**Background**
Households with hard floors and low rugs want the floor vacuumed daily without handling dust. We need a robot vacuum with a dock that charges it and empties it. It will be sold under retailers' own labels. The maker moulds and assembles small plastic appliances. It has no machine shop for piece work, and its line assembles by hand with powered screwdrivers.

**Goals**
- Sweep and vacuum a lane at least 140 mm wide at 0.25 m/s, and reach at least 8 mm past one side of the body along skirting boards.
- Find its way in the dark, under beds included.
- Run 1.8 hours on a charge, and recharge within 5 hours.
- Carry at least 0.25 litres of dirt, up to 0.15 kg.
- Empty itself in the dock, which stores at least 2.3 litres and is cleared without touching dust.
- Dock unaided when navigation brings it in up to 7 mm off centre.

**Constraints**
- 60,000 sets a year.
- Robot: body at most 370 mm across; it must pass under furniture 110 mm off the floor.
- Dock: at most 330 mm wide, 500 mm deep without its cord, and 500 mm high. It stands against a wall.
- Robot and dock together: at most 6.5 kg.
- Supply: 230 V, with 650 W for emptying.
- Household safety to EN 60335-1 and EN 60335-2-2; housings round mains parts in flame-retardant plastic.
- Indoor use, with dust, hair and pets.
- Ex-works cost aim: 110 dollars a set.

## Design

**What the floor and the dock ask**

I budget 2.5 kg for the robot, or 25 N. At 0.25 m/s the wheels need little force on a flat floor. The hard case is the climb into the dock, where the ramp's nose rises 21 mm in 83, or 14 degrees: 25 × sin 14° = 6 N. In the dock, the blower can pull 16 kPa if the air path is blocked. On a lid of about 200 × 169 mm that is some 500 N, so the dust chamber is the structural problem there.

**Fitting everything under 110 mm**

The body is round, 335 mm across, with the drive wheels on its centre line and 230 mm apart, so it turns within its own circle. A camera would save height but fails in the dark. I take a bought laser scanner in a turret, which raises the robot from 78 to 96 mm. The scanner stands behind the centre on a tray over the dust bin, and the bin pulls out backwards. The fan lies to the bin's left, the battery and main board in front.

That puts much of the mass behind the axle. A 260 g sintered steel block at the nose moves the centre of mass forward by 0.26 × 140 / 2.5 = 15 mm and keeps the caster loaded. The mass limit has room for it, and pressing it needs no machining.

**Drive wheels that follow the floor**

Each 68 mm wheel hangs on a swinging arm with its own brushed 370 motor. The reduction is 56 to 1. Two stages would need 7.5 to 1 each, and a 90-tooth wheel of module 0.8 is 72 mm across, larger than the tyre. Three spur stages fit: 12/44, 12/48 and 12/46. At 85 rpm the robot does 0.30 m/s. The wheel gives 0.17 N·m continuously, or 5 N at the tyre; the pair gives 10 N against the 6 N of the ramp. Stalled, each gives 0.7 N·m.

A spring of 0.59 N/mm, stretched by 24.7 mm, pulls with 14.5 N at a lever of 28 mm. At the axle, 55.2 mm from the pivot, that presses the tyre down with 7.4 N. The arm swings 22 degrees. Acetal and PA6 gears alternate. The two middle gears run on steel pins; a ball bearing and a moulded bush carry the axle.

**Picking up dirt**

The roller's rubber is 157 mm long. Its head pivots 50 mm ahead of the roller and rides on two skids, so the roller drops 1.3 mm and lifts 5.2. A 385 motor drives it through 8.3 to 1; 0.05 N·m at 1,130 rpm is 6 W from a 12 W motor. A silicone bellows with three folds joins the moving head to the bin. One side brush, geared 30 to 1, sweeps along the right side.

**Emptying backwards**

A separate emptying door in the robot would be one more seal to leak during cleaning. Instead the dock draws the dirt back out through the roller's opening, so the robot parks nose first with its mouth over two intakes.

The bin then needs air let in at its far end, through valves that stay shut in normal work. A plain rubber leaf has no preload and would open under the robot's own fan, which reaches 3 kPa. I use two rubber discs on sprung stems. Each spring presses with 0.86 N, and the sealing lip encloses 201 mm², so a valve opens at about 4.3 kPa. I estimate 16 l/s in emptying; in the 32 mm riser that is 20 m/s. Both figures need testing.

**A dock that grows upward**

With blower and bag in line behind the parking bay, the depth would be 364 mm to the bay's back, 104 for the blower and some 80 for the bag: 548 mm before any walls. So both are stacked above the level of the robot's nose. A bagless store would be cheaper to run, but the user would meet the dust. I take a 2.6 litre bag on a card that slides into rails. The card's 28 mm hole would spill dust as the bag is lifted out, so the bag is bought with a 31 mm rubber flap behind it, held at its top edge, which the incoming air pushes open.

The canister's wall is 3.2 mm thick, with ribs up its flat back and across its floor; the lid has a grid of ribs. Whether they bear the 16 kPa isn't shown yet: stress and sag of the lid and of the flat back have to be worked out before the moulds are cut. Ramp, tower, canister and rear cover are flame-retardant ABS, the black panel flame-retardant polycarbonate, and the blower's pod flame-retardant PP. The bought power module has its own flame-retardant case.

Each wheel enters a lane 8 mm wider than the tyre on each side, which narrows to 1.5, and then rolls over a 1.2 mm ridge into its cradle. As the ramp tips the robot up, its tail runs on a small wheel in the rear band. Two bronze leaves touch the charging pads, each between guard cheeks that catch a foot before it flattens the leaf.

**Processes at 60,000 a year**

This volume pays for injection moulds, so housings and gears are moulded with 0.6 degrees of draft on most walls. The riser is the exception. It is 324 mm long, and that draft would change its bore by 6.8 mm from end to end, so it is sawn from extruded tube. Flat seals are die-cut, shaped ones pressed in rubber. The metal parts are headed, stamped, sintered or coiled, since the maker has no machine shop.

The clear polycarbonate duct cover shrinks differently from the ABS ramp. One round hole places it, and five slots point at that hole, each with 0.7 mm of play either way.

**Power and leads**

Four 18650 cells give 14.4 V × 2.6 Ah = 37 Wh. The rated loads are fan 22 W, wheels 6, roller 12, side brush 1.2 and scanner 2: 43 W in all. That is 0.87 hours. Eight cells would still give only 1.7 hours at full power, and double the dearest consumable. The cost aim decides for four cells and a quiet setting.

Leads plug in along the main board's edges. Wheel leads start at the arms and roller leads at the head, so they need slack. In the dock, mains leads run from the power module to cord and blower. Lid switch and bag switch lie in series, so the blower runs only with the lid shut and a bag in.

**Building and opening it**

Wheel arms, cleaning head, brush drive and bin are built as modules. The first three drop into the chassis from above. Fan, tray, scanner, bumper, weight and board follow, then the bin slides in from behind, and the top is drawn down by six screws from below. In the dock, the duct cover's round-hole screw goes in first. Ramp, tower and canister then stack up, and the leads are plugged in through a hatch of 98 × 82 mm in the back. Nearly all the screws are thread-forming, which suits the line's powered screwdrivers.

The user pulls the roller guard off its four hooks, and needs a screwdriver for the side brush (one screw) and the battery door (two).

**Check against the brief**

- Lane 140 mm: met, 157, less two 3.2 mm gaps for the guard's bars.
- Speed 0.25 m/s: met, 0.30.
- Reach past the side 8 mm: met, just under 10.
- Finding its way in the dark: met in principle by the laser; to be tested.
- Run 1.8 hours: missed, 0.87 at full power. It needs an average of 21 W, which the quiet setting must prove. Wheels, roller, side brush and scanner are rated at 21 W before the fan takes any, so that setting must slow the roller as well as the fan. The design doesn't have these two speeds yet: they have to be worked out and their pick-up tested.
- Recharge in 5 hours: 2.6 Ah / 0.8 A = 3.3 hours plus the taper, about 3.9 by estimate; to be tested.
- Bin 0.25 litres: met by its inside, about 0.29. Only some 0.05 of that lies below the inlet's sill, and the inlet has no flap, so whether a full load of 0.15 kg stays in when the fan stops is to be tested. If it falls back, the inlet needs a flap that yields both ways.
- Store 2.3 litres: met, about 2.5 inside the bag.
- Clearing the store without touching dust: met in principle. The bag comes out whole by its card, and the flap covers the card's hole with (31 - 28) / 2 = 1.5 mm to spare all round; whether the flap shuts on hair, and what airflow it costs, are to be tested.
- Self-emptying: to be tested.
- Docking 7 mm off centre: the lanes take 8; the steering and the tyres' grip on the ramp are to be tested.
- Robot 370 mm across: met, 337 over the bumper's rubber strip.
- Under 110 mm: met, 96.
- Dock 330 × 500 × 500 mm: met with the lid shut, 292 wide, 443 deep over the cord grip, 448 high. Open, the lid stands about 617 high and leans back some 25 mm past the grip, so the dock needs that gap to the wall.
- Mass 6.5 kg: met by estimate, 5.7.
- 230 V, 650 W: met by the blower's rating.
- Safety standards: to be tested.
- Dust, hair and pets: not shown. The wheel hubs have a labyrinth ring against hair; they, the roller's bearings and the gear cases have to be run in hair and dust.
- Flame-retardant housings round mains parts: met by the choice of grades. They cost more in the ramp under the power module and in the black panel, but ordinary ones would leave only the module's own case and the leads' insulation there. Whether the panel's grade passes the beacons' infrared is to be tested.
- 60,000 a year: met by the choice of processes.
- Cost aim of 110 dollars: not costed; bought parts, mouldings and assembly have to be priced and added up before release. Brushed drive motors, four cells and the sawn riser serve it.

Two weak spots remain. At the ramp's edge the tyres need a friction of about 0.56 by estimate, which a dusty tyre may not give. That grip has to be measured; if it falls short, the ramp needs a longer, thinner nose, for which the depth limit leaves 57 mm. The contact leaves take a set if something bends them past the cheeks' protection, so each needs a stop under it, which isn't in the model yet.

design.py (build123d, millimetres) builds the pieces and their assembly, and ends with product, the parts list, where each made piece names the folder of its shop programs. Its other words: bodies: what moves as one, the first standing still; joins: how the copies of a body hold; joints: a tree, each at 0 in the pose drawn; stops: copies that meet at the end of a range; couples: gears, screws, belts and cables; followers: pushed along until they touch; springs: their two ends; cables: drawn only; order: each copy with the way it comes from, and how far; show: about six seconds of the product at work; bends: pressed aside as the other moves; limbs: a latch, tab or flap that bends as part of its piece; yearly: how many are made in a year; spec: the ratings, loads, sizes and flows of such a product; drives: what moves each axis; tools: tool points with their payload. Part 1 of 4:

FILE: design.py
import math
from functools import cache

from build123d import *


# ---------------------------------------------------------------- sizes
# The robot's pieces stand in its own frame: x to its right, y forward, z up from the floor under its axle.
DRAFT = 0.6  # on every moulded wall; the tower's sides lean by it too
WALL = 2.2
PILOT, CLEAR = 2.3, 3.2  # holes for 2.9 thread-forming screws
SMALL_PILOT, SMALL_CLEAR = 1.7, 2.4  # and for 2.2

# Robot, outside
RADIUS = 167.5
UNDERSIDE, SKIRT, WAIST, BAND_TOP = 10, 15.5, 22, 69.3
FLOOR = UNDERSIDE + WALL
DECK, DECK_TOP, DECK_R = 71.6, 73.6, 152
PLATE_R, PLATE_UNDER, PLATE_TOP = 144.5, 75.8, 78.2
OVAL_R, OVAL_END = 59, 68
TURRET, TURRET_R, TURRET_TOP, TURRET_SLOT, TURRET_POSTS, TURRET_SCREW_R = (0, -OVAL_END), 39.5, 96, (81.3, 86.3), (90, 210, 330), 34.6
BUTTONS, BUTTON_D, SURROUND_R = ((0, 86), (0, 104)), 10, 9.5
BAND_ENDS = (221, 319)
GAP_FRONT, GAP_REAR, GAP_SLANT = 1.5, -6.5, 0.3
WINDOW, WINDOW_END, STRIP, STRIP_END = (38.8, 66.4), 16, (25, 34.7), 18
PANEL_AT, PANEL_EDGE = 204.5, -46.6
LOUVRE_Z, LOUVRE_PITCH, LOUVRE_H, LOUVRE_SPANS = 28, 4.2, 2.2, ((-40, -13.5), (-12.3, 13.9), (15.1, 38))
FLAP_Z, FLAP_SPAN, FLAP_HINGE, FLAP_PEG = (52.3, 62.2), (-33.4, 34.5), 13.7, -27
LATCH_HALF, LATCH_Z, LATCH_TRAVEL = 13.5, (41.4, 65.5), 2.4

# Chassis and what stands on it
INNER_R, INNER_TOP = 160.6, 66
FRAME_SCREWS, FRAME_JOINT = ((-88, 104), (77, 60), (-149.5, -11), (149.5, -11), (-80, -124), (80, -124)), 52
PLATE_SCREWS, PLATE_JOINT = ((-102, 92), (102, 92), (-72, -4), (72, -4), (-48, -126), (48, -126)), 68.8
BATTERY, BATTERY_WELL, BATTERY_ROOF, DOOR_SCREWS = (135, 37, 19), (-80.5, 55.5, 48, 87), 32.2, ((-87, 78), (62, 58))
BATTERY_SOCKET, SOCKET_EARS, SOCKET_SEAT, DOOR_CUP = (-74, 67.5), (-9, 9), 39.4, 3.8
# Scanner, fan and bin lie behind the axle; an iron weight in the nose keeps 4 N on the caster, and the nose down on the ramp with a full bin.
TRIM_Z, TRIM_T, TRIM_SCREWS = 31.3, 19, ((-21.5, 148.5), (21.5, 148.5))
BOARD_Z, BOARD_SCREWS = 54, ((-62, 62), (44, 62), (-14, 80), (14, 116), (-14, 138), (-62, 112))
BOARD_OUTLINE = [(-78, 47, 3), (66, 47, 3), (66, 128, 3), (44, 148, 3), (-44, 148, 3), (-78, 122, 3)]
# a socket: the middle of its mouth, and the way that it faces
SOCKET_Z = 4.1
SOCKETS = {"left wheel": (-78, 56, 180), "left lift": (-78, 67.5, 180), "battery": (-78, 78.5, 180), "cliff 4": (-78, 90.5, 180), "cliff 3": (-78, 115, 180),
           "right wheel": (66, 75, 0), "right lift": (66, 86.5, 0), "brush": (66, 94, 0), "cliff 1": (66, 102.5, 0), "cliff 2": (66, 121.5, 0),
           "roller": (-39, 47, 270), "left bumper": (-30, 47, 270), "switch": (-22.5, 47, 270), "fan": (-12.5, 47, 270), "scanner": (0, 47, 270), "bin": (10.5, 47, 270),
           "speaker": (20, 47, 270), "pads": (34, 47, 270), "right bumper": (46, 47, 270), "wall": (55.5, 47, 270)}
RECEIVER_X, DIVIDER_T = 4, 2.4  # the two beacon receivers look along the sides of a black rib
CLIFF_SPOTS, WALL_SENSOR = ((147, 34.5), (144, 67), (144, 113), (147, 145.5)), (15.5, 50)  # radius and angle; angle and height
PAD, PAD_SIZE, PAD_T, PAD_TAB = (30, 112), (12, 16), 0.4, (5, 7)
SPEAKER = (105, -72)

# Wheel modules. An arm's own frame: z outward along its pivot, x forward.
WHEEL_R, WHEEL_SPAN, HUB_R, TREAD_LUGS = 34, (-17, -1), 28.5, 24
WHEEL_GEARS = ((0.5, 12, 44), (0.6, 12, 48), (0.8, 12, 46))  # module, pinion, wheel: 56 to 1
SHIFT, BACKLASH = 0.3, 0.1
FIRST_AT, SECOND_AT, AXLE_AT = (-sum(m * (a + b) / 2 for m, a, b in WHEEL_GEARS[:k]) for k in (1, 2, 3))
ARM_X, ARM_Y, ARM_DROP, ARM_NOSE, ARM_TAIL = 124, -AXLE_AT, 22, 14.5, 21.6
CASE_T, CASE_DEPTH = 1.8, 12.4
ARM_SCREWS = ((10.6, 0), (-39, 16.2), (-39, -16.2))
HOOD, HOOD_ROOF, HOOD_SCREWS, WHEEL_SLOT_END = (103, 142.8, -38.4, 72.6), 69, ((99, -33), (147, -27), (107, 77)), 46.1
HOOD_DOWELS = ((123, -42.5), (115, 77))
SPRING_X, SPRING_ARM, SPRING_ENDS = 135.1, 28, (-30.5, 51.7)
SPRING_SHELF = WHEEL_R + SPRING_ARM - 1  # the spring's rear hook lies on it
LIFT_SWITCH, LIFT_TOP = (116, 44), 66.5

# Cleaning head
ROLLER, ROLLER_R, ROLLER_HALF, CORE_R, GUARD_BARS = (-12, 19), 19.5, 83.5, 10, (-28, 28)  # the roller bites 0.5 into the floor
SHROUD_R, HEAD_HALF, GUARD_Z, GUARD_TOP = 22.8, 86.5, 3.2, 5.4
HEAD_PIVOT, HEAD_ARM, HEAD_CAP_X, CAP_DOWEL, GUARD_HOOKS = 38, 57.5, 68, 6.5, (-46, 46)
HEAD_DROP, HEAD_LIFT, SKID_X = 1.5, 6, 84.5  # the head rides on two skids, and follows the floor 1.3 down and 5.2 up
SCRAPER, SCRAPER_AT, SCRAPER_SLANT = (150, 9.6, 1), (-30.5, 4.2), 17
TUFT_ROWS, TUFT_PITCH, TUFT_COUNT, TUFT_D, TUFT_SEAT = (-53, 0, 53), 4.8, 9, 2.6, 11.6
ROLLER_GEARS, ROLLER_SLANT = ((0.8, 12, 46), (0.8, 12, 26)), 40  # 8.3 to 1
ROLLER_MID, ROLLER_MOTOR = (sum(m * (a + b) / 2 for m, a, b in ROLLER_GEARS[k:]) for k in (1, 0))
ROLLER_CASE_SCREWS, ROLLER_COVER_SCREWS = ((22, 13.5), (22, -13.5)), ((50.6, 0), (-2, 13.6), (-2, -13.6))
OUTLET = (37, 18, 38, -37.8)  # half width, bottom, top, end
PORT, HORN_END = (-49.2, -47.2), -45  # the wall that holds the outlet's bellows; the horns that end the head's float

# Side brush, caster and bumper guides
BRUSH, BRUSH_HEADING, BRUSH_CASE_Z, BRUSH_R = (94, 98), 167, 32.6, 84  # the bristles sweep 10 past the robot's side
BRUSH_GEARS = (0.5, 12, 66)  # twice: 30 to 1
BRUSH_STEP = BRUSH_GEARS[0] * (BRUSH_GEARS[1] + BRUSH_GEARS[2]) / 2
BRUSH_COVER_SCREWS, BRUSH_EARS = ((9.75, 17.3), (9.75, -17.3), (49.6, 0)), ((9.75, 23.5), (9.75, -23.5))
CASTER, CASTER_TRAIL, CASTER_R, CASTER_WELL_R, CASTER_ROOF, CASTER_TOP = (0, 127), 6, 10, 20.4, 29, 41
BUMPER_TRAVEL, BUMPER_POST, CARRIER_Z, BUMPER_SPRING = 4, (33, 143), 19.6, (123.5, 136.5)
# A switch stands behind each end of the bumper: a blow on the nose moves both ends back, and one on a flank the nearer end.
BUMPER_LUG, BUMP_SWITCH = (147.5, 19.4, 26.6), (151, 14.8, 26.8)
# The robot climbs its ramp 7 degrees nose up, and its tail then runs on this wheel.
TAIL_WHEEL = (-153.3, 19.3)
BUMPER_SCREWS = ((-160.8, 23), (-33, 158.6), (33, 158.6), (160.8, 23))

# Bin, fan and scanner
BIN_HALF, BIN_FRONT, BIN_REAR, BIN_TOP, BIN_T, BAY_END = 60.2, -52, -142, 51.5, 1.8, -138
BIN_HINGE, BIN_EARS, AIR_FLAPS = (-56.5, 49), ((-66, 26), (-66, 42), (66, 26), (66, 42)), (-22, 30)
BIN_LID, BIN_INLET, BIN_OUTLET, DUCT_FACE, LATCH_SPRING, LATCH_BACK = (49.6, 51.2), (-35, 35, 20, 36), (-96, -60, 16.5, 26), -62, (-146, 33), -144.2
# Two sprung flaps in the bin's rear wall stay shut under the robot's own 3 kPa; from 4 kPa the dock's suction lifts them
AIR_PORT_Z, AIR_PORT_D, AIR_SPOKES, AIR_LIFT = 24.5, 14, (90, 210, 330), 3
AIR_LIP_D, AIR_LIP_H, AIR_FLAP_T = 16, 1, 3
AIR_STEM_D, AIR_NECK_D, AIR_GUIDE_D, AIR_GUIDE, AIR_SPRING = 3, 2, 5.8, 6, 13  # the last two: lengths of the guide and of the fitted spring
CATCH_X, CATCH_HALF, CATCH_Z, BIN_MAGNET, BIN_SENSOR = 35, 7, 38, (41, -105), (46, -96)
FAN, FAN_R, FAN_Z, FAN_SCREWS, FAN_EAR_Z, DUCT_SCREWS = (-99, -74), 33, 31, ((-76, -46), (-96, -111)), 36, ((-127.5, -74), (-76, -104))
TRAY_Z, TRAY_SCREWS = 52.5, ((-65.5, -50), (65.5, -50), (-65.5, -132), (65.5, -132))
SCANNER_Z, SCANNER_SCREWS = 60, ((-30, -96), (30, -96), (-30, -42), (30, -42))

# Dock, in the room's frame
SLOPE, TRACK_Z, DISH_DEPTH, SKIN = 5, 29.1, 3, 2.4
RAMP_HALF, RAMP_NOSE, RAMP_KNEE, RAMP_SHOULDER, RAMP_END, RAMP_BOTTOM, DISH_HALF, DISH_END = 146, -138, -55, 127, 158, 1, 90, 152
TREAD_PITCH = 7
TOWER_HALF, TOWER_FRONT, TOWER_BACK, TOWER_BOW, TOWER_CORNERS, TOWER_BOTTOM = 100, 115.5, 284.5, 300, (30, 25), 1.5
SEAM, SEAM_TOP, FOOT_NOTCH, RECESS_EDGE = 254.5, 259, (211, 3.5), 1
RECESS_BACK, CEILING_Z, CEILING_RISE, PANEL_FRONT, PANEL_BOW = 226, 137.7, 0.25, 195, 600
LID_Z, LID_SLOPE, LID_T, NOTCH = 431.8, 2.5, 3.5, (24, 20, 5)
LIGHT_Z, BEZEL, LIGHT = 258.8, (59, 12), (39, 3.6)
# Inside the dock
BASE_Z, TOWER_SPLIT, TOWER_SCREWS, PANEL_SCREWS = 26, 50, ((-28, 172), (70, 172), (-41, 272), (31, 272)), ((-50, 207), (50, 207))
CANISTER_SCREWS, CANISTER_JOINT = ((-72, 150), (72, 150), (-84, 214), (84, 214)), 172
CANISTER_WALL, BACK_RIBS, BACK_RIB_Y, FLOOR_RIB = 3.2, (-25, 1, 27, 53), 273, 10  # against the blower's 16 kPa
HOLDER_SCREW, HOLDER_JOINT = (-68, 219), 304
HATCH, COVER, COVER_Y, COVER_SCREWS = (-40, 58, 70, 152), (-52, 70, 64, 158), 288.5, ((-46, 80), (-46, 142), (64, 80), (64, 142))
RISER, RISER_D, RISER_BORE, RISER_TOP, BAG_INLET, CARD_X = (-68, 248), 36, 32, 350, 374, -40
DUCT = [(-91, -28, 8), (86, -28, 8), (86, 14, 8), (-45, 62, 20), (-45, 271, 20), (-91, 271, 20)]
DUCT_Z, DUCT_COVER_SCREWS = 5, ((-50, -31.5), (50, -31.5), (40, 34.5), (-94.5, 62), (-41.5, 145), (-41.5, 220))
# Cover and ramp shrink differently: a round hole at the fourth screw places the cover, and the other five are slots that point at it
DUCT_COVER_DATUM, DUCT_SLOT_L, DUCT_SLOT_W = DUCT_COVER_SCREWS[3], 3.6, 2.6
INTAKE, CONTACT_Y, CONTACT_Z, CONTACT_T, CONTACT_W = (14, 76, -26, 2), 88, 22, 0.3, 7
BLOWER, BLOWER_TOP, POD_R, POD_ANGLES, POD_JOINT = (14, 222), 250, 56, (30, 150, 270), 243
BEACON, BEACON_Z, BEACON_SIZE, BEACON_SCREWS = (-6, 250), 78, (62, 40), ((-26, -15), (26, -15), (-26, 15), (26, 15))
BEACON_SOCKETS = {"supply": (31, 0, 0), "contacts": (-31, 0, 180), "lamp": (-4, 20, 90), "reed": (-14, 20, 90)}
BEAM_X, BEAM_FIN = 3.2, 199  # a fin between the two beacons reaches forward to here
SUPPLY, SUPPLY_SCREWS, CORD = (60, 250), (-26, 26), (48, 138)
MAINS_SOCKETS, MAINS_Z = {"blower": (46, 240), "cord": (CORD[0], 260)}, 114
LID_HINGE, LID_LUGS, KNUCKLE, LID_OPEN = (290.6, 443.6), (-54, 54), 13, 104  # a knuckle's half width
BASE_SCREWS = ((-70, -85), (70, -85), (-130, 35), (130, 35), (70, 100), (60, 225))
FEET, FOOT_Z, FOOT_CUP = ((-124, 84), (124, 84), (-124, -72), (124, -72), (-6, 250), (60, 268)), 3, 4.8


# ---------------------------------------------------------------- outlines and features
# An outline is a function of how far it is grown, so that walls, clearances and draft all come from one sketch.
def polar(r, angle, about=(0, 0)):
    return about[0] + r * math.cos(math.radians(angle)), about[1] + r * math.sin(math.radians(angle))


def tan(angle):
    return math.tan(math.radians(angle))


def corners(points):
    """A polygon, anticlockwise; a third number rounds that corner."""
    def outline(grow=0):
        at, runs = [Vector(*p[:2]) for p in points], []
        for k, p in enumerate(points):
            a, b = (at[k] - at[k - 1]).normalized(), (at[(k + 1) % len(at)] - at[k]).normalized()
            turn = math.atan2(a.cross(b).Z, a.dot(b))
            tip = at[k] + Vector(a.Y + b.Y, -a.X - b.X) * (grow / (1 + a.dot(b)))
            r = max(p[2] + math.copysign(1, turn) * grow, 0.3) if len(p) > 2 and p[2] else 0
            leg = r * math.tan(abs(turn) / 2)
            runs.append((tip - a * leg, tip + (b - a).normalized() * r * (1 / math.cos(turn / 2) - 1), tip + b * leg) if r else (tip,))
        edges = []
        for run, following in zip(runs, runs[1:] + runs[:1]):
            edges += [Edge.make_three_point_arc(*run)] if len(run) > 1 else []
            edges.append(Edge.make_line(run[-1], following[0]))
        return Wire(edges)
    return outline


def rect(x0, x1, y0, y1, r=0):
    (x0, x1), (y0, y1) = sorted((x0, x1)), sorted((y0, y1))
    return corners([(x0, y0, r), (x1, y0, r), (x1, y1, r), (x0, y1, r)])


def pad(x, y, w, h, r=0):
    return rect(x - w / 2, x + w / 2, y - h / 2, y + h / 2, r)


def disc(x, y, d):
    return lambda grow=0: Wire.make_circle(d / 2 + grow, Plane((x, y, 0)))


def belt(*circles):
    """The line drawn tight round circles (x, y, r), anticlockwise."""
    def outline(grow=0):
        ways = [math.degrees(math.atan2(b[1] - a[1], b[0] - a[0]) - math.acos((a[2] - b[2]) / math.dist(a[:2], b[:2]))) for a, b in zip(circles, circles[1:] + circles[:1])]
        edges = []
        for k, (a, b) in enumerate(zip(circles, circles[1:] + circles[:1])):
            sweep = (ways[k] - ways[k - 1]) % 360
            edges.append(Edge.make_three_point_arc(*(polar(a[2] + grow, ways[k] - sweep * f, a) for f in (1, 0.5, 0))))
            edges.append(Edge.make_line(polar(a[2] + grow, ways[k], a), polar(b[2] + grow, ways[k], b)))
        return Wire(edges)
    return outline


def bar(a, b, width):
    """A rib's outline from a to b, with round ends."""
    return belt((*a, width / 2), (*b, width / 2))


def sector(a0, a1, r=400):
    return corners([(0, 0), polar(r, a0), polar(r, (a0 + a1) / 2), polar(r, a1)])


def bowed(half, front, back, bow, front_r, back_r):
    """A rounded square whose front is an arc."""
    def outline(grow=0):
        x, big, r, s = half + grow, bow + grow, front_r + grow, back_r + grow
        lean = math.degrees(math.asin((half - front_r) / (bow - front_r)))
        nose, tail = polar(bow - front_r, lean - 90, (0, front + bow)), (half - back_r, back - back_r)
        arcs = [[polar(r, a, nose) for a in (lean - 90, lean / 2 - 45, 0)], [polar(s, a, tail) for a in (0, 45, 90)]]
        arcs += [[(-u, v) for u, v in arc[::-1]] for arc in arcs[::-1]]
        edges = []
        for arc, following in zip(arcs, arcs[1:] + [None]):
            edges += [Edge.make_three_point_arc(*arc), Edge.make_line(arc[2], following[0]) if following else Edge.make_three_point_arc(arc[2], (0, front + bow - big), arcs[0][0])]
        return Wire(edges)
    return outline


def prism(outline, z0, z1, grow=0, draft=DRAFT):
    """The outline extruded from z0 to z1; it narrows on the way by the draft."""
    first = Pos(0, 0, z0) * outline(grow)
    if not draft:
        return Solid.extrude(Face(first), (0, 0, z1 - z0))
    return Solid.make_loft([first, Pos(0, 0, z1) * outline(grow - abs(z1 - z0) * tan(draft))], ruled=True)


def plate(outline, z0, z1, grow=0):
    return prism(outline, z0, z1, grow, 0)


def along_x(outline, x0, x1, grow=0, draft=0):
    """An outline in y and z, extruded along x."""
    return Plane.YZ * prism(outline, x0, x1, grow, draft)


def along_y(outline, y0, y1, grow=0, draft=0):
    """An outline in x and z, extruded along y."""
    return Plane.XZ * prism(outline, -y0, -y1, grow, draft)


def block(x0, x1, y0, y1, z0, z1):
    return plate(rect(x0, x1, y0, y1), z0, z1)


def rod(at, d, z0, z1):
    return Solid.make_cylinder(d / 2, abs(z1 - z0), Plane((*at, min(z0, z1))))


def post(at, d, z0, z1):
    """A round boss or cored hole, d across at its tip z1, and wider toward its root z0."""
    radii = (d / 2 + abs(z1 - z0) * tan(DRAFT), d / 2)[::1 if z1 > z0 else -1]
    return Solid.make_cone(*radii, abs(z1 - z0), Plane((*at, min(z0, z1))))


def pilot(at, d, mouth, bottom):
    """A cored hole for a thread-forming screw: d across where the thread bites, and narrowing with the draft."""
    return post(at, d - 2 * (abs(bottom - mouth) - 4) * tan(DRAFT), mouth, bottom)


def lead_in(at, d, mouth, way):
    """The chamfer at the mouth of a hole that runs up (way 1) or down (-1)."""
    return turned([(0, mouth - way * 0.1), (d / 2 + 0.45, mouth - way * 0.1), (d / 2 - 0.1, mouth + way * 0.45), (0, mouth + way * 0.45)][::way], at)


def peg(at, d, z0, z1):
    """A moulded dowel with a tapered tip at z1."""
    way = 1 if z1 > z0 else -1
    return turned([(0, z0), (d / 2, z0), (d / 2 - 0.03, z1 - way * 1.2), (d / 2 - 0.5, z1), (0, z1)][::way], at)


def seat(at, d, z0, z1, flare):
    """A bearing's seat: plain from its shoulder z0, then a lead-in that widens (a bore, 1) or narrows (a shaft, -1)."""
    knee = z0 + math.copysign(2.7, z1 - z0)
    return turned([(0, z0), (d / 2, z0), (d / 2, knee), (d / 2 + flare * abs(z1 - knee) * tan(1.2), z1), (0, z1)][::1 if z1 > z0 else -1], at)


def turned(profile, at=(0, 0), start=0, end=360):
    """A profile of (r, z) revolved about an upright axis."""
    return Pos(*at) * Rot(0, 0, start) * Solid.revolve(Face(Plane.XZ * corners(profile)()), end - start, Axis.Z)


def ring(outline, t, z0, z1):
    """A closed rib, t thick at its root z0."""
    return prism(outline, z0, z1) - prism(outline, z0, z1, -t, -DRAFT)


def flared(outline, *stations):
    """The outline lofted through stations (z, how far it is grown)."""
    return Solid.make_loft([Pos(0, 0, z) * outline(grow) for z, grow in stations], ruled=True)


def waisted(outline, z0, parting, z1):
    """A prism that narrows both ways from the mould's parting."""
    return prism(outline, parting, z0) + prism(outline, parting, z1)


def both(shape):
    return [shape, shape.mirror(Plane.YZ)]


def join(*shapes):
    add(list(shapes))


def cut(*shapes):
    add(list(shapes), mode=Mode.SUBTRACT)


def keep(shape):
    add(shape, mode=Mode.INTERSECT)


def screw_posts(spots, z0, z1, small=False):
    """Bosses for thread-forming screws that come in at z1; a tall one is cored from its root."""
    way, (d, hole) = math.copysign(1, z1 - z0), (4.8, SMALL_PILOT) if small else (6.2, PILOT)
    tall = abs(z1 - z0) > 10 * hole
    join(*(post(at, d, z0, z1) for at in spots))
    cut(*(pilot(at, hole, z1, z1 - way * 11 if tall else z0) for at in spots), *(post(at, d - 2.6, z0 - way * 6, z1 - way * 13) for at in spots if tall))


def teeth(module, count, pinion):
    """Involute teeth. A pinion is shifted out and has a tooth on +x; a wheel is shifted in and has a gap there."""
    shift, pitch_r = SHIFT if pinion else -SHIFT, module * count / 2
    base, root, tip = pitch_r * math.cos(math.radians(20)), pitch_r + module * (shift - 1.25), pitch_r + module * (shift + 1)
    involute = lambda r: math.sqrt(max((r / base) ** 2 - 1, 0)) - math.acos(min(base / r, 1))
    half = lambda r: math.degrees((module * (math.pi / 2 + 2 * shift * tan(20)) - BACKLASH / 2) / (2 * pitch_r) + involute(pitch_r) - involute(r))
    flank, edges = (root, (max(root, base) + tip) / 2 - (0.25 * module if root < base and pinion else 0), tip), []
    for k in range(count):
        at = (k + (0 if pinion else 0.5)) * 360 / count
        up, down = [polar(r, at - half(r)) for r in flank], [polar(r, at + half(r)) for r in flank[::-1]]
        edges += [Edge.make_three_point_arc(*up), Edge.make_line(up[2], down[0]), Edge.make_three_point_arc(*down), Edge.make_line(down[2], polar(root, at + 360 / count - half(root)))]
    return lambda grow=0: Wire(edges)


# ---------------------------------------------------------------- frames
def track_z(y):
    return TRACK_Z + y * tan(SLOPE)


ROBOT = Pos(0, 6.7, track_z(6.7) - DISH_DEPTH) * Rot(SLOPE, 0, 0)
ARM = {s: Plane((s * ARM_X, ARM_Y, WHEEL_R), x_dir=(0, 1, 0), z_dir=(s, 0, 0)).location for s in (-1, 1)}
ROLLER_CASE = Plane((-HEAD_HALF, *ROLLER), x_dir=(0, *polar(1, ROLLER_SLANT)), z_dir=(-1, 0, 0)).location
ROLLER_AXIS = Pos(0, *ROLLER) * Rot(45, 0, 0)
BRUSH_CASE = Plane((*BRUSH, BRUSH_CASE_Z), x_dir=(*polar(1, BRUSH_HEADING), 0), z_dir=(0, 0, -1)).location
SCRAPER_SEAT = Pos(0, *SCRAPER_AT) * Rot(-SCRAPER_SLANT, 0, 0)
PANEL = Rot(0, 0, PANEL_AT)
LID = Pos(0, 0, LID_Z) * Rot(LID_SLOPE, 0, 0)
UP, DOWN = Rot(0, 0, 0), Rot(180, 0, 0)  # where a screw's head looks


def spot(frame, x, y, z=0):
    return tuple((frame * Pos(x, y, z)).position)


def mirrored(spots):
    return [(s * x, y) for s in (-1, 1) for x, y in spots]


BRUSH_POSTS = [spot(BRUSH_CASE, *at)[:2] for at in BRUSH_EARS]
SOCKET_SCREWS = [(BATTERY_SOCKET[0], BATTERY_SOCKET[1] + y) for y in SOCKET_EARS]
TURRET_SCREWS = [polar(TURRET_SCREW_R, a, TURRET) for a in TURRET_POSTS]
POD_SCREWS = [polar(POD_R + 5, a, BLOWER) for a in POD_ANGLES]


# ---------------------------------------------------------------- robot: shell
def rim_r(z):
    """The outside of the robot at height z."""
    return RADIUS - (z - SKIRT) * tan(0.7)


def rim(z0, z1, outer=0, inner=WALL, start=0, end=360):
    """A band of the robot's wall, between two depths under its outside."""
    return turned([(rim_r(z0) - inner, z0), (rim_r(z0) - outer, z0), (rim_r(z1) - outer, z1), (rim_r(z1) - inner, z1)], start=start, end=end)


def half_plan(y, way):
    """All that lies ahead of (way 1) or behind (way -1) the gap at the bumper's ends."""
    line = [(-180, y - 13 * GAP_SLANT), (-140, y + 27 * GAP_SLANT), (140, y + 27 * GAP_SLANT), (180, y - 13 * GAP_SLANT), (180, way * 200), (-180, way * 200)]
    return corners(line[::way])


battery_well, hood_plan = rect(*BATTERY_WELL, 2), rect(*HOOD, 6.5)
door_plan = rect(BATTERY_WELL[0] - 11, BATTERY_WELL[1] + 11, BATTERY_WELL[2] - 2, BATTERY_WELL[3] + 2, 4)
cliff_places = [Rot(0, 0, a) * Pos(r, 0, FLOOR) for r, a in CLIFF_SPOTS]


def notch(outline, bottom):
    return prism(outline, INNER_TOP + 1, bottom)


def saddles():
    """The two bores that a wheel arm swings in, half in the chassis and half in the hood."""
    return [along_x(disc(ARM_Y, WHEEL_R, 28.5), HOOD[0] - 1, HOOD[0] + 4), along_x(disc(ARM_Y, WHEEL_R, 8.3), HOOD[1] - 4, HOOD[1] + 1)]


@cache
def make_chassis():
    lean, (px, py) = (INNER_TOP - SKIRT) * tan(DRAFT), BUMPER_POST
    with BuildPart() as chassis:
        # floor, chamfer and the inner wall behind bumper and band
        join(turned([(0, UNDERSIDE), (152, UNDERSIDE), (INNER_R, SKIRT), (INNER_R - lean, INNER_TOP), (INNER_R - 2.4 + lean, INNER_TOP), (INNER_R - 2.4, 16.6), (151.3, FLOOR), (0, FLOOR)]))
        # black skirts under the white sides
        skirt = turned([(159, SKIRT), (RADIUS, SKIRT), (rim_r(WAIST), WAIST), (rim_r(WAIST) - WALL + 0.2, WAIST), (RADIUS - WALL, 17.7), (159, 17.7)])
        join(*both(skirt & prism(sector(180, BAND_ENDS[0] - 0.1), SKIRT, 23) & prism(half_plan(GAP_REAR, -1), SKIRT, 23)))
        # open bay for the bin; notches for exhaust, receivers, wall sensor and the bumper's arms and screws
        cut(prism(rect(-74, 74, -180, BAY_END), 70, 9), PANEL * notch(rect(150, 163, -36, 34, 1), 24), notch(rect(-16, 16, 152, 170, 1), 52))
        cut(Rot(0, 0, WALL_SENSOR[0]) * notch(pad(160, 0, 10, 14.6), WALL_SENSOR[1]), *both(notch(rect(px - 8.4, px + 8.4, 150.5, 170, 1), 9)), *both(notch(rect(155, 170, BUMP_SWITCH[1] - 0.1, 31, 1), 9)))
        # the rib between the beacon receivers, and the pockets of the bumper's switches
        join(prism(bar((0, 149.7), (0, 158.4), DIVIDER_T), FLOOR, INNER_TOP) & turned([(0, FLOOR), (151.8, FLOOR), (159.4, 16), (159.4, 70), (0, 70)]))
        x, y, z = BUMP_SWITCH
        room = prism(rect(x - 3.05, x + 3.05, y - 6.6, y + 3), z + 5, FLOOR) - prism(rect(x - 0.9, x + 0.9, y - 8, y - 0.8), FLOOR, z - 6.4)
        join(*both(prism(rect(x - 4.7, x + 4.7, y - 8.3, y - 0.5), FLOOR - 0.1, z + 4) - room - prism(rect(x - 1.4, x + 1.4, y - 10, y - 5), z + 5, z - 5)))
        # wheel wells
        well = ring(hood_plan, 2.3, FLOOR, WHEEL_R).cut(*saddles()) + prism(bar((141.6, 69.4), (142.8, 70.2), 2.2), FLOOR + 2, WHEEL_R - 1)
        join(*both(well))
        cut(*both(plate(rect(HOOD[0] + 2.4, HOOD[1] - 2.4, HOOD[2] + 2.4, WHEEL_SLOT_END, 4), 9, FLOOR + 0.1)))
        screw_posts(mirrored(HOOD_SCREWS), FLOOR, WHEEL_R)
        join(*(post(at, 3.8, FLOOR, WHEEL_R) + peg(at, 2.6, WHEEL_R, WHEEL_R + 3.5) for at in mirrored(HOOD_DOWELS)))
        # battery well, open from below, with a rebate for its door
        join(prism(door_plan, FLOOR, FLOOR + 1.6, 2), prism(battery_well, FLOOR, BATTERY_ROOF + WALL, WALL), *(post(at, 11.6, FLOOR, UNDERSIDE + DOOR_CUP + 2) for at in DOOR_SCREWS))
        screw_posts(DOOR_SCREWS, FLOOR, 20, small=True)
        screw_posts(SOCKET_SCREWS, BATTERY_ROOF + 1, SOCKET_SEAT, small=True)
        cut(*(post(at, 8.1, 9, UNDERSIDE + DOOR_CUP) for at in DOOR_SCREWS))
        cut(prism(battery_well, UNDERSIDE, BATTERY_ROOF), plate(door_plan, 9, UNDERSIDE + 1.8), plate(pad(*BATTERY_SOCKET, 12, 6, 1), 30, 36), *(rod(at, SMALL_PILOT, 9, 20) for at in DOOR_SCREWS))
        # opening, pivot saddles and rests for the cleaning head, and the notched wall for its bellows
        cut(plate(corners([(-89.5, -42, 2), (89.5, -42, 2), (89.5, -25, 2), (99, -25, 2), (99, 0, 2), (89.5, 0, 2), (89.5, 17, 2), (-86, 17, 1), (-86, 23, 1), (-102.9, 23, 1), (-102.9, -28, 1), (-89.5, -28, 2)]), 9, FLOOR + 0.1))
        fork = prism(rect(HEAD_ARM + 1.7, HEAD_ARM + 5, HEAD_PIVOT - 6, HEAD_PIVOT + 5.5), FLOOR, ROLLER[1] + 2.3) - along_x(belt((HEAD_PIVOT, ROLLER[1], 2.3), (HEAD_PIVOT, 30, 2.45)), 50, 70)
        port = corners([(-OUTLET[0], OUTLET[1], 4), (OUTLET[0], OUTLET[1], 4), (OUTLET[0] + 0.3, 45), (-OUTLET[0] - 0.3, 45)])
        join(*both(fork), *both(prism(pad(HEAD_ARM, HORN_END + 1, 5, 2.4), FLOOR, ROLLER[1] - 1 - (HEAD_PIVOT - HORN_END) * tan(HEAD_DROP))), prism(rect(-44, 44, *PORT), FLOOR, 42) - along_y(port, -52, -45, 1.3))
        screw_posts(mirrored([(HEAD_CAP_X, HEAD_PIVOT)]), FLOOR, ROLLER[1] + 2.3)
        join(*(post(at, 3.4, FLOOR, ROLLER[1] + 2.3) + peg(at, 2.4, ROLLER[1] + 2.3, ROLLER[1] + 5.6) for at in mirrored([(HEAD_CAP_X + CAP_DOWEL, HEAD_PIVOT)])))
        # caster well and the bush for its stem
        join(post(CASTER, 2 * (CASTER_WELL_R + WALL), FLOOR, CASTER_ROOF + WALL), post(CASTER, 8.4, CASTER_ROOF, CASTER_TOP))
        cut(post(CASTER, 2 * CASTER_WELL_R, 9, CASTER_ROOF), post(CASTER, 4.12, CASTER_TOP + 1, CASTER_ROOF - 0.1))
        # posts for the trim weight, braced to the caster's well
        join(*(prism(bar(at, polar(CASTER_WELL_R + 1.2, 90 - math.copysign(45, at[0]), CASTER), 1.6), FLOOR, CASTER_ROOF) for at in TRIM_SCREWS))
        screw_posts(TRIM_SCREWS, FLOOR, TRIM_Z)
        # bumper posts, spring channels and the skids under the bumper's ends
        join(*both(prism(bar((151.5, 21), (151.5, 25), 2), FLOOR, CARRIER_Z - 0.1)))
        channel = prism(rect(px - 5, px + 5, BUMPER_SPRING[0] - 1.8, BUMPER_SPRING[1] - 4.6), FLOOR, 24.5) - prism(rect(px - 3.3, px + 3.3, BUMPER_SPRING[0] - 0.06, 140), 26, FLOOR)
        join(*both(channel + prism(rect(px - 0.9, px + 0.9, BUMPER_SPRING[0] - 1, BUMPER_SPRING[1] - 5), FLOOR, 17.6)), *both(post(BUMPER_POST, 9.4, FLOOR, CARRIER_Z - 0.1) + rod(BUMPER_POST, 6, FLOOR, WAIST + 0.15)))
        cut(*both(pilot(BUMPER_POST, PILOT, WAIST + 0.2, FLOOR - 0.8)))
        # walls and end stops of the bin's bay
        x = BIN_HALF + 1.1
        join(*(prism(bar((u, y0), (u, y1), 2.4), FLOOR, TRAY_Z) for u, y0, y1 in ((x - 0.1, -49, BAY_END + 2), (-x, -49, -52.5), (-x, -103.5, BAY_END + 2))), *both(prism(bar((48, BIN_FRONT + 1.1), (x, BIN_FRONT + 1.1), 2), FLOOR, 30)))
        # posts for tray, fan, duct, side brush drive and board
        join(*(prism(pad(u - math.copysign(2.2, u), v, 4.6, 5.8), FLOOR, TRAY_Z) for u, v in TRAY_SCREWS))
        screw_posts(TRAY_SCREWS, FLOOR, TRAY_Z)
        screw_posts(FAN_SCREWS, FLOOR, FAN_EAR_Z)
        screw_posts(DUCT_SCREWS, FLOOR, 28, small=True)
        screw_posts(BRUSH_POSTS, FLOOR, BRUSH_CASE_Z - CASE_DEPTH)
        screw_posts(BOARD_SCREWS[:3], BATTERY_ROOF + WALL, BOARD_Z)
        screw_posts(BOARD_SCREWS[3:5], CASTER_ROOF + WALL, BOARD_Z)
        screw_posts(BOARD_SCREWS[5:], FLOOR, BOARD_Z)
        # deep wells for the screws that draw the top frame down
        join(*(post(at, 10.6, FLOOR, FRAME_JOINT) for at in FRAME_SCREWS))
        cut(*(post(at, 7, 9, FRAME_JOINT - 2) + rod(at, CLEAR, 40, 60) for at in FRAME_SCREWS))
        # speaker seat and grille; windows for cliff sensors, side brush and the pads' tabs
        join(ring(disc(*SPEAKER, 31.6), 1.6, FLOOR, FLOOR + 4))
        cut(*(rod(polar(r, k * 360 / n, SPEAKER), 2.5, 9, 13) for r, n in ((4.5, 4), (9.5, 9)) for k in range(n)), rod(BRUSH, 15, 9, 13))
        cut(*(at * plate(pad(0, 0, 6.2, 14.2, 1), -3, 1) for at in cliff_places), *(plate(pad(x, y + s * (PAD_SIZE[1] / 2 - 0.5), PAD_TAB[0] + 0.4, 1.4), 9, 13) for x, y in mirrored([PAD]) for s in (-1, 1)))
    return chassis.part


@cache
def make_battery_door():
    x0, x1, y0, y1 = BATTERY_WELL
    with BuildPart() as door:
        join(plate(door_plan, UNDERSIDE, UNDERSIDE + 1.8, -0.2), *(prism(bar((x0 + 6, y), (x1 - 6, y), 1.2), UNDERSIDE + 1, FLOOR) for y in (y0 + 9, y1 - 9)))
        join(*(post(at, 7.6, UNDERSIDE, UNDERSIDE + DOOR_CUP) for at in DOOR_SCREWS))
        cut(*(post(at, 4.7, 9, UNDERSIDE + DOOR_CUP - 1.8) + rod(at, SMALL_CLEAR, 9, 15) for at in DOOR_SCREWS))
    return door.part


TRIM_HALF = [(19, 142.5, 3), (19, 126.5, 3), (51, 126.5, 3), (51, 147.5, 3), (18, 155.5, 20), (2.2, 155.5, 1), (2.2, 148, 1.5)]
trim_plan = corners(TRIM_HALF + [(-x, y, r) for x, y, r in TRIM_HALF[::-1]])


@cache
def make_trim_weight():
    with BuildPart() as trim:
        join(plate(trim_plan, 0, TRIM_T))
        cut(*(rod(at, CLEAR, -1, TRIM_T + 1) for at in TRIM_SCREWS))
    return trim.part


@cache
def make_top_frame():
    with BuildPart() as frame:
        # raised rim and white sides of the rear half
        join(turned([(150, DECK), (154.2, DECK), (154.3, 75.4), (rim_r(73) - WALL - 0.7, 73.4), (rim_r(72.6) - WALL, 72.6), (rim_r(WAIST) - WALL, WAIST), (rim_r(WAIST), WAIST), (rim_r(75), 75.2, 2.2), (152.4, 77.9, 0.8), (152.2, DECK_TOP), (150, DECK_TOP)]))
        keep(prism(half_plan(GAP_REAR - 0.3, -1), 80, 20, 0.6))
        cut(prism(sector(BAND_ENDS[0] - 10, BAND_ENDS[1]), 20, BAND_TOP, 0.7), PANEL * prism(rect(100, 200, PANEL_EDGE - 0.7, 30), 20, BAND_TOP))
        # deck with bosses for the chassis screws and cups for the plate's
        join(rod((0, 0), 2 * DECK_R, DECK, DECK_TOP) & block(-160, 160, -160, DECK_R - 0.3, 70, 75), *(post(at, 8.6, DECK, PLATE_JOINT - 1.8) for at in PLATE_SCREWS))
        screw_posts(FRAME_SCREWS, DECK, FRAME_JOINT)
        cut(*(post(at, 5.4, 75, PLATE_JOINT) + rod(at, SMALL_CLEAR, 60, 70) for at in PLATE_SCREWS))
        cut(rod(TURRET, 2 * TURRET_R, 70, 75), plate(pad(0, 95, 44, 50, 5), 70, 75), *both(plate(rect(24, 90, 12, 44, 8), 70, 75)), *both(plate(rect(56, 112, -92, -46, 12), 70, 75)))
    return frame.part


@cache
def make_grey_ring():
    with BuildPart() as trim:
        join(turned([(141, DECK_TOP), (DECK_R - 0.1, DECK_TOP), (DECK_R - 0.15, 75.8, 0.5), (PLATE_R + 0.3, 75.3), (PLATE_R + 0.2, 75), (141, 75)]))
    return trim.part


oval, surround_plan = belt((0, -OVAL_END, OVAL_R), (0, OVAL_END, OVAL_R)), belt((0, BUTTONS[0][1] - 2, SURROUND_R), (0, BUTTONS[1][1] + 2, SURROUND_R))
KEY_ARM = 14
BUTTON_STAKES = [(KEY_ARM + 3, y) for y in (90, 100)]


def slot_ends(angle, way):
    """The blends that round the turret's slots beside a post: above on the cap (way 1), below on the collar (-1)."""
    z, u = TURRET_SLOT[way > 0], 4.1
    blend = [(u, z + way * 0.6), (u, z - way * 1.6), (u + 0.4, z - way * 1.6), (u + 0.8, z - way * 0.1, 1.6), (u + 2.8, z), (u + 2.8, z + way * 0.6)]
    wall = turned([(TURRET_R - 1.8, z - 2), (TURRET_R - 0.15, z - 2), (TURRET_R - 0.15, z + 2), (TURRET_R - 1.8, z + 2)])
    return Pos(*TURRET) * Rot(0, 0, angle) * Compound([along_x(corners([(s * p[0], *p[1:]) for p in blend][::s * way]), 30, 45) & wall for s in (-1, 1)])


@cache
def make_top_plate():
    with BuildPart() as top:
        join(turned([(0, PLATE_UNDER), (133, PLATE_UNDER), (140, 75), (PLATE_R, 75), (PLATE_R - 0.05, 77.2, 1), (132, PLATE_TOP, 40), (0, PLATE_TOP)]))
        # the long oval groove, the turret's collar and the seat of the button surround
        cut(prism(oval, PLATE_TOP + 0.1, PLATE_TOP - 0.9, 1.3, 40) - prism(oval, PLATE_TOP + 0.1, PLATE_TOP - 0.9, -1.3, -40))
        join(turned([(TURRET_R - 2, PLATE_TOP - 1), (TURRET_R + 2.4, PLATE_TOP - 1), (TURRET_R + 2.4, PLATE_TOP), (TURRET_R + 0.05, PLATE_TOP, 1.8), (TURRET_R, TURRET_SLOT[0]), (TURRET_R - 1.9, TURRET_SLOT[0])], TURRET))
        join(*(slot_ends(a, -1) for a in TURRET_POSTS))
        cut(rod(TURRET, 62, 70, 80), plate(surround_plan, PLATE_TOP - 1.1, 80, 0.1), *(rod(at, BUTTON_D + 1.4, 70, 80) for at in BUTTONS), *(rod(at, SMALL_CLEAR, 70, 80) for at in TURRET_SCREWS))
        # bosses under it
        screw_posts(PLATE_SCREWS, PLATE_UNDER, PLATE_JOINT, small=True)
        join(*(rod(at, 2.4, PLATE_UNDER, PLATE_UNDER - 2.6) for at in BUTTON_STAKES))
    return top.part


@cache
def make_button_surround():
    with BuildPart() as surround:
        join(plate(surround_plan, PLATE_TOP - 1.1, PLATE_TOP + 0.5))
        chamfer(surround.edges().group_by(Axis.Z)[-1], 0.4)
        cut(*(rod(at, BUTTON_D + 0.5, 70, 80) for at in BUTTONS))
    return surround.part


@cache
def make_buttons():
    """Both keys in one moulding: each hangs on a spring arm and presses a switch on the main board."""
    top, z0 = PLATE_TOP + 0.9, PLATE_UNDER - 1.6
    with BuildPart() as keys:
        join(plate(rect(KEY_ARM, KEY_ARM + 6, 82, 108, 1.5), z0, PLATE_UNDER), *(plate(rect(0, KEY_ARM + 1, y - 2, y + 2), z0, z0 + 1.2) for _, y in BUTTONS))
        join(*(turned([(0, z0), (BUTTON_D / 2, z0), (BUTTON_D / 2 - 0.06, top, 0.6), (0, top)], at) for at in BUTTONS))
        cut(*(post(at, BUTTON_D - 2.8, z0 - 1, top - 1.6) for at in BUTTONS), *(rod(at, 2.5, 70, 80) for at in BUTTON_STAKES))
        join(*(post(at, 2.6, top - 1, BOARD_Z + 7.1) for at in BUTTONS))  # 0.5 over the switches
    return keys.part

@cache
def make_turret_cap():
    (z0, z1), r = TURRET_SLOT, TURRET_R
    with BuildPart() as cap:
        join(turned([(0, TURRET_TOP - 2), (r - 2.2, TURRET_TOP - 2, 1), (r - 2, z0), (r, z0), (r - 0.2, TURRET_TOP, 2.5), (0, TURRET_TOP)], TURRET))
        # three slots for the beam, between three posts
        cut(*(Pos(*TURRET) * Rot(0, 0, a + 60) * prism(corners([(4.5, 0), polar(70, -60, (4.5, 0)), (70, 0), polar(70, 60, (4.5, 0))]), z0 - 0.1, z1, 0, 6) for a in TURRET_POSTS))
        join(*(prism(bar(polar(TURRET_SCREW_R + 1.6, a, TURRET), polar(r - 2, a, TURRET), 2), TURRET_TOP - 1, z0 + 0.1) for a in TURRET_POSTS), *(slot_ends(a, 1) for a in TURRET_POSTS))
        screw_posts(TURRET_SCREWS, TURRET_TOP - 2, PLATE_TOP, small=True)
    return cap.part


def window_side(grow=0):
    lean = 180 * tan(DRAFT)
    return along_x(corners([(WINDOW_END, WINDOW[0], 1.5), (196, WINDOW[0] - lean), (196, WINDOW[1] + lean), (WINDOW_END + 0.5, WINDOW[1], 6)]), -180, 180, grow)


@cache
def make_bumper():
    x = BUMPER_POST[0]
    with BuildPart() as bumper:
        join(turned([(152.8, 76.3), (rim_r(73) - WALL, 74, 1), (rim_r(WAIST) - WALL, WAIST), (rim_r(WAIST), WAIST), (rim_r(76), 76, 2.2), (152.85, 78.6, 0.8)], start=-5, end=185))
        keep(prism(half_plan(GAP_FRONT, 1), 20, 80, 0.3))
        cut(window_side())
        # bars behind the window, and bosses for the carrier
        join(*both(along_y(rect(x - 3, x + 3, 33, 71), 166, 155, draft=DRAFT) & rim(30, 73, WALL - 0.02, WALL + 2)))
        for at in BUMPER_SCREWS:
            join(prism(bar(at, [v * 1.025 for v in at], 5), 30, WAIST) & rim(20, 31, 1, 12))
        cut(*(rod(at, SMALL_PILOT, 20, 31) for at in BUMPER_SCREWS))
    return bumper.part


@cache
def make_bumper_window():
    with BuildPart() as window:
        join(rim(30, 72, 0, WALL - 0.1, 0, 180))
        keep(window_side(-0.08))
    return window.part


@cache
def make_bumper_strip():
    z0, z1 = STRIP
    with BuildPart() as strip:
        join(turned([(rim_r(z0), z0), (rim_r(z0) + 1.3, z0), (rim_r(z0) + 1.8, z0 + 0.5), (rim_r(z1) + 1.8, z1 - 0.5), (rim_r(z1) + 1.3, z1), (rim_r(z1), z1)], start=math.degrees(STRIP_END / RADIUS), end=180 - math.degrees(STRIP_END / RADIUS)))
    return strip.part


@cache
def make_bumper_carrier():
    """The bumper's black lower strip; its two arms slide on posts of the chassis."""
    x, y = BUMPER_POST
    with BuildPart() as carrier:
        join(turned([(RADIUS - WALL + 0.1, SKIRT), (RADIUS - 0.7, SKIRT), (RADIUS - 0.15, SKIRT + 0.6), (rim_r(WAIST), WAIST), (RADIUS - WALL, WAIST)], start=-5, end=185))
        keep(prism(half_plan(GAP_FRONT - 0.3, 1), WAIST, 15))
        # arms with their slots and spring pegs, and the end lugs that trip the switches
        arm = plate(rect(x - 7, x + 7, BUMPER_SPRING[1], 170, 1), CARRIER_Z, WAIST) + plate(rect(x - 1.6, x + 1.6, BUMPER_SPRING[1] - 3, y - 5, 0.6), CARRIER_Z, WAIST)
        join(*both(arm & rod((0, 0), 2 * RADIUS - 2, 0, 30)), *both(plate(rect(BUMPER_LUG[0], 170, *BUMPER_LUG[1:], 1), CARRIER_Z, WAIST) & rod((0, 0), 2 * RADIUS - 2, 0, 30)))
        cut(*both(plate(rect(x - 3.15, x + 3.15, y - 3, y + 3 + BUMPER_TRAVEL, 2.5), 10, 30)), *(rod(at, SMALL_CLEAR, 10, 30) for at in BUMPER_SCREWS))
    return carrier.part


flap_seat = rect(*FLAP_SPAN, *FLAP_Z, 0.6)
SWITCH_AT, SWITCH_SEAT, SWITCH_BACK, SWITCH_EARS = (-10, sum(FLAP_Z) / 2), 162.6, 156.6, (-10, 10)
SWITCH_SCREWS = [(SWITCH_AT[0] + y, SWITCH_AT[1]) for y in SWITCH_EARS]


@cache
def make_louvre_panel():
    """Built looking along +x."""
    end = BAND_ENDS[0] - PANEL_AT - 0.1
    with BuildPart() as panel:
        join(rim(WAIST + 0.1, BAND_TOP - 0.2, start=-20, end=end) & block(100, 200, PANEL_EDGE, 80, 0, 80))
        # flanges behind the frame's edge, and the pad behind the flap
        join(rim(WAIST + 3, 72, WALL, WALL + 1.5, -18.6, -14) & block(100, 200, -60, PANEL_EDGE + 3.5, 0, 80), rim(BAND_TOP - 3, 72, WALL, WALL + 1.5, -17, end - 1), rim(40, 70, 1, WALL + 1.2, -15, 15) & along_x(flap_seat, 150, 170, 1.6))
        join(along_x(pad(*SWITCH_AT, 12, 7), SWITCH_SEAT, 165), *(along_x(disc(*at, 4.8), 164, SWITCH_BACK, draft=DRAFT) for at in SWITCH_SCREWS))
        cut(*(along_x(disc(*at, SMALL_PILOT), SWITCH_BACK - 1, SWITCH_BACK + 6.3) for at in SWITCH_SCREWS))
        cut(rim(40, 70, -1, 1.6, -15, 15) & along_x(flap_seat, 150, 170), along_x(pad(*SWITCH_AT, 9, 4.4, 0.6), 150, 170), along_x(disc(FLAP_PEG, SWITCH_AT[1], 3), 150, 170))
        cut(*(along_x(rect(*span, z - LOUVRE_H / 2, z + LOUVRE_H / 2), 150, 170) for span in LOUVRE_SPANS for z in (LOUVRE_Z + k * LOUVRE_PITCH for k in range(5))))
    return panel.part


@cache
def make_switch_flap():
    """A rubber cover: its short end is glued down, and its long end peels open over the power switch."""
    with BuildPart() as flap:
        join(rim(40, 70, 0.1, 1.6, -15, 15) & along_x(flap_seat, 150, 170, -0.3))
        cut(rim(40, 70, -1, 0.55, -15, 15) & block(150, 170, FLAP_HINGE - 0.6, FLAP_HINGE + 0.6, 40, 70))  # its hinge
        # the peg that keeps it shut, and a nick for a finger nail
        join(along_x(disc(FLAP_PEG, SWITCH_AT[1], 3.25), 163.8, 161, draft=DRAFT))
        cut(along_x(pad(FLAP_SPAN[0], SWITCH_AT[1], 2.4, 5, 0.8), 150, 170))
    return flap.part


# ---------------------------------------------------------------- robot: gear cases
RIM = CASE_DEPTH
LID_TOP = CASE_DEPTH + CASE_T
# can, length, screws apart, shaft, nose boss, thread: the frames 370, 385 and 310
WHEEL_CAN, ROLLER_CAN, BRUSH_CAN = (24.4, 31, 17, 2, 6.4, 3), (27.7, 38, 16, 2.3, 10, 2.5), (24.4, 18.4, 17, 2, 6.4, 2)


def gear_case(outline, motor_at, can, pins, screws, blind=True):
    """An open case with the motor behind its floor. The gears' pins are shut in between blind holes here and in the cover."""
    join(prism(outline, RIM, 0), *(prism(disc(*at, 5.4), RIM, 0) for at in screws), *(rod((x, 0), 3.3, -0.9, 1) for x in pins if blind))
    cut(prism(outline, RIM + 1, CASE_T, -1.6))
    screw_posts(screws, CASE_T, RIM, small=True)
    cut(rod((motor_at, 0), can[4] + 0.2, -1, 3), *(rod((motor_at, s * can[2] / 2), can[5] + 0.2, -1, 3) for s in (-1, 1)), *(rod((x, 0), 1.94, 0 if blind else -1, 3) for x in pins))
    cut(lead_in((motor_at, 0), can[4] + 0.2, 0, 1), *(lead_in((x, 0), 1.94, CASE_T, -1) for x in pins))


def gear_cover(outline, pins, screws, pilots):
    """pilots: (x, radius, angle) of the case's wall, where a pair of pegs finds it before the pins enter their holes."""
    join(plate(outline, RIM, LID_TOP), *(rod(at, 5.4, RIM, LID_TOP) for at in screws), *(rod((x, 0), 4.6, RIM, LID_TOP + 1.2) for x in pins))
    join(*(peg(polar(r - 2.92, s * a, (x, 0)), 2.4, RIM, RIM - 3.6) for x, r, a in pilots for s in (-1, 1)))
    cut(*(rod((x, 0), 2.05, 10, LID_TOP + 0.1) + lead_in((x, 0), 2.05, RIM, 1) for x in pins), *(rod(at, SMALL_CLEAR, 10, 20) for at in screws))


def bearing_seat(x, d):
    """A cup behind the case's floor, for a bearing 5 wide."""
    join(post((x, 0), d + 3.6, 0.5, -5.4))
    cut(seat((x, 0), d - 0.08, -4, 3, 1), lead_in((x, 0), d, CASE_T, -1), rod((x, 0), d - 2.4, -6, 0))


def wheel_of(gears, z0, z1, hub, web=1.8):
    """A gear wheel, cored on both faces between rim and hub."""
    module, _, count = gears
    join(plate(teeth(module, count, False), z0, z1))
    inner, depth = module * (count - 3.1) - 3.4, (z1 - z0 - web) / 2
    if inner > hub + 4:
        cut(*(rod((0, 0), inner, a, b) - rod((0, 0), hub, a, b) for a, b in ((z0, z0 + depth), (z1 - depth, z1))))


def pinion_of(gears, z0, z1):
    join(plate(teeth(gears[0], gears[1], True), z0, z1))


def pin_bore():
    cut(rod((0, 0), 2.1, 0, 15), lead_in((0, 0), 2.1, CASE_T + 0.1, 1))


def d_shaft(d, z0, z1):
    return rod((0, 0), d, z0, z1) & block(-d, d * 0.3, -d, d, z0, z1)


arm_plan = belt((AXLE_AT, 0, ARM_TAIL), (0, 0, ARM_NOSE))


@cache
def make_right_arm_case():
    with BuildPart() as case:
        gear_case(arm_plan, 0, WHEEL_CAN, (FIRST_AT, SECOND_AT), ARM_SCREWS)
        bearing_seat(AXLE_AT, 16)
        # the motor's sleeve is the inner journal; its fin trips the lift switch; the lug takes the spring
        join(post((0, 0), 28.1, 0, -22) + (prism(bar((0, 13.6), (0, 25.2), 2.1), RIM - 2, -18.5) - plate(arm_plan, 0, 20, -1)) - post((0, 0), 24.6, -23, 0))
        join(plate(belt((0, 13.2, 4.5), (0, SPRING_ARM, 3)), RIM - 2.6, RIM) - plate(arm_plan, 0, 20, -1))
        cut(rod((0, SPRING_ARM), 2.4, 0, 20))
    return case.part


@cache
def make_left_arm_case():
    return mirror(make_right_arm_case(), Plane.XZ)


@cache
def make_arm_cover():
    with BuildPart() as cover:
        gear_cover(arm_plan, (FIRST_AT, SECOND_AT), ARM_SCREWS, ((AXLE_AT, ARM_TAIL, 135), (0, ARM_NOSE, 55)))
        # outer journal, the collar that keeps the pinion on, and the bush that keeps the axle and its bearing in
        join(post((0, 0), 11, RIM, 16.4), post((0, 0), 8, RIM, 19.4), post((0, 0), 7.4, RIM, 7.7), post((AXLE_AT, 0), 9.6, RIM, 7.4))
        cut(post((0, 0), 4.4, 7, 17.6), post((AXLE_AT, 0), 6.08, 7, LID_TOP + 0.1), lead_in((AXLE_AT, 0), 6.2, 7.4, 1))
    return cover.part


@cache
def make_motor_pinion():
    with BuildPart() as pinion:
        pinion_of(WHEEL_GEARS[0], 2.6, 7.3)
        cut(d_shaft(1.94, 0, 9))
    return pinion.part


@cache
def make_first_gear():
    with BuildPart() as gear:
        wheel_of(WHEEL_GEARS[0], 4, 7, 9.4)
        pinion_of(WHEEL_GEARS[1], 7, RIM - 0.15)
        join(rod((0, 0), 5, CASE_T + 0.1, 5))
        pin_bore()
    return gear.part


@cache
def make_second_gear():
    with BuildPart() as gear:
        wheel_of(WHEEL_GEARS[1], 7.7, 11.7, 12.4)
        pinion_of(WHEEL_GEARS[2], CASE_T + 0.1, 7.7)
        join(rod((0, 0), 5, 11, RIM - 0.15))
        pin_bore()
    return gear.part


def axle_end(z0, z1, grow=0):
    """Two flats on a shaft, from their root z0."""
    return prism(disc(0, 0, 7.8), z0, z1, grow) & prism(rect(-3, 3, -5, 5), z0, z1, grow)


@cache
def make_axle_gear():
    with BuildPart() as gear:
        wheel_of(WHEEL_GEARS[2], 2.4, 7.2, 10, 2.2)
        join(post((0, 0), 9.9, 3, 1), seat((0, 0), 8.04, 1, -3.9, -1), axle_end(-3.8, -11.8), post((0, 0), 5.94, 7, LID_TOP - 0.2))
        cut(pilot((0, 0), PILOT, -12, -2), post((0, 0), 3, 15, -3))
    return gear.part


@cache
def make_wheel_hub():
    (z0, z1), web = WHEEL_SPAN, (-14, -12)
    with BuildPart() as hub:
        join(turned([(0, web[0]), (HUB_R - 2, web[0]), (HUB_R - 1.95, z0), (HUB_R - 0.3, z0), (HUB_R, -13), (HUB_R - 0.3, z1), (HUB_R - 1.85, z1), (HUB_R - 2, web[1]), (0, web[1])]))
        # boss on the axle's flats, labyrinth ring against hair, and spokes
        join(post((0, 0), 10.4, web[1], -4), ring(disc(0, 0, 24.2), 1.6, web[1], -2), *(prism(bar(polar(11.6, a), polar(HUB_R - 1.6, a), 1.4), web[1], -6.5) for a in range(0, 360, 60)))
        cut(axle_end(-3.8, web[1], 0.03), rod((0, 0), CLEAR, -20, 0))
    return hub.part


@cache
def make_tyre():
    z0, z1 = WHEEL_SPAN
    with BuildPart() as tyre:
        join(turned([(HUB_R - 0.3, z0), (WHEEL_R - 0.1, z0, 1), (WHEEL_R, (z0 + z1) / 2), (WHEEL_R - 0.1, z1, 1), (HUB_R - 0.3, z1), (HUB_R, -13)]))
        # two staggered rows of grooves
        cut(*(Rot(0, 0, (k + phase) * 360 / TREAD_LUGS) * prism(pad(WHEEL_R, 0, 3.6, 3.4), z, (z0 + z1) / 2) for k in range(TREAD_LUGS) for z, phase in ((z0 - 1, 0.25), (z1 + 1, 0.75))))
    return tyre.part


trough_plan = corners([(SPRING_X - 4.3, HOOD[2] + 1.8, 0.5), (SPRING_X + 4.3, HOOD[2] + 1.8, 2), (SPRING_X + 4.3, 61, 2), (SPRING_X - 4.3, 61, 2)])
lead_slot = rect(HOOD[0] - 3, HOOD[0] + 4, 27, 34)


def hook_notch():
    """The notch in the back of the spring's peg, and the window under it."""
    return prism(pad(SPRING_X, SPRING_ENDS[0] - 4.1, 3.4, 1.6), SPRING_SHELF - 3, SPRING_SHELF + 1.7)
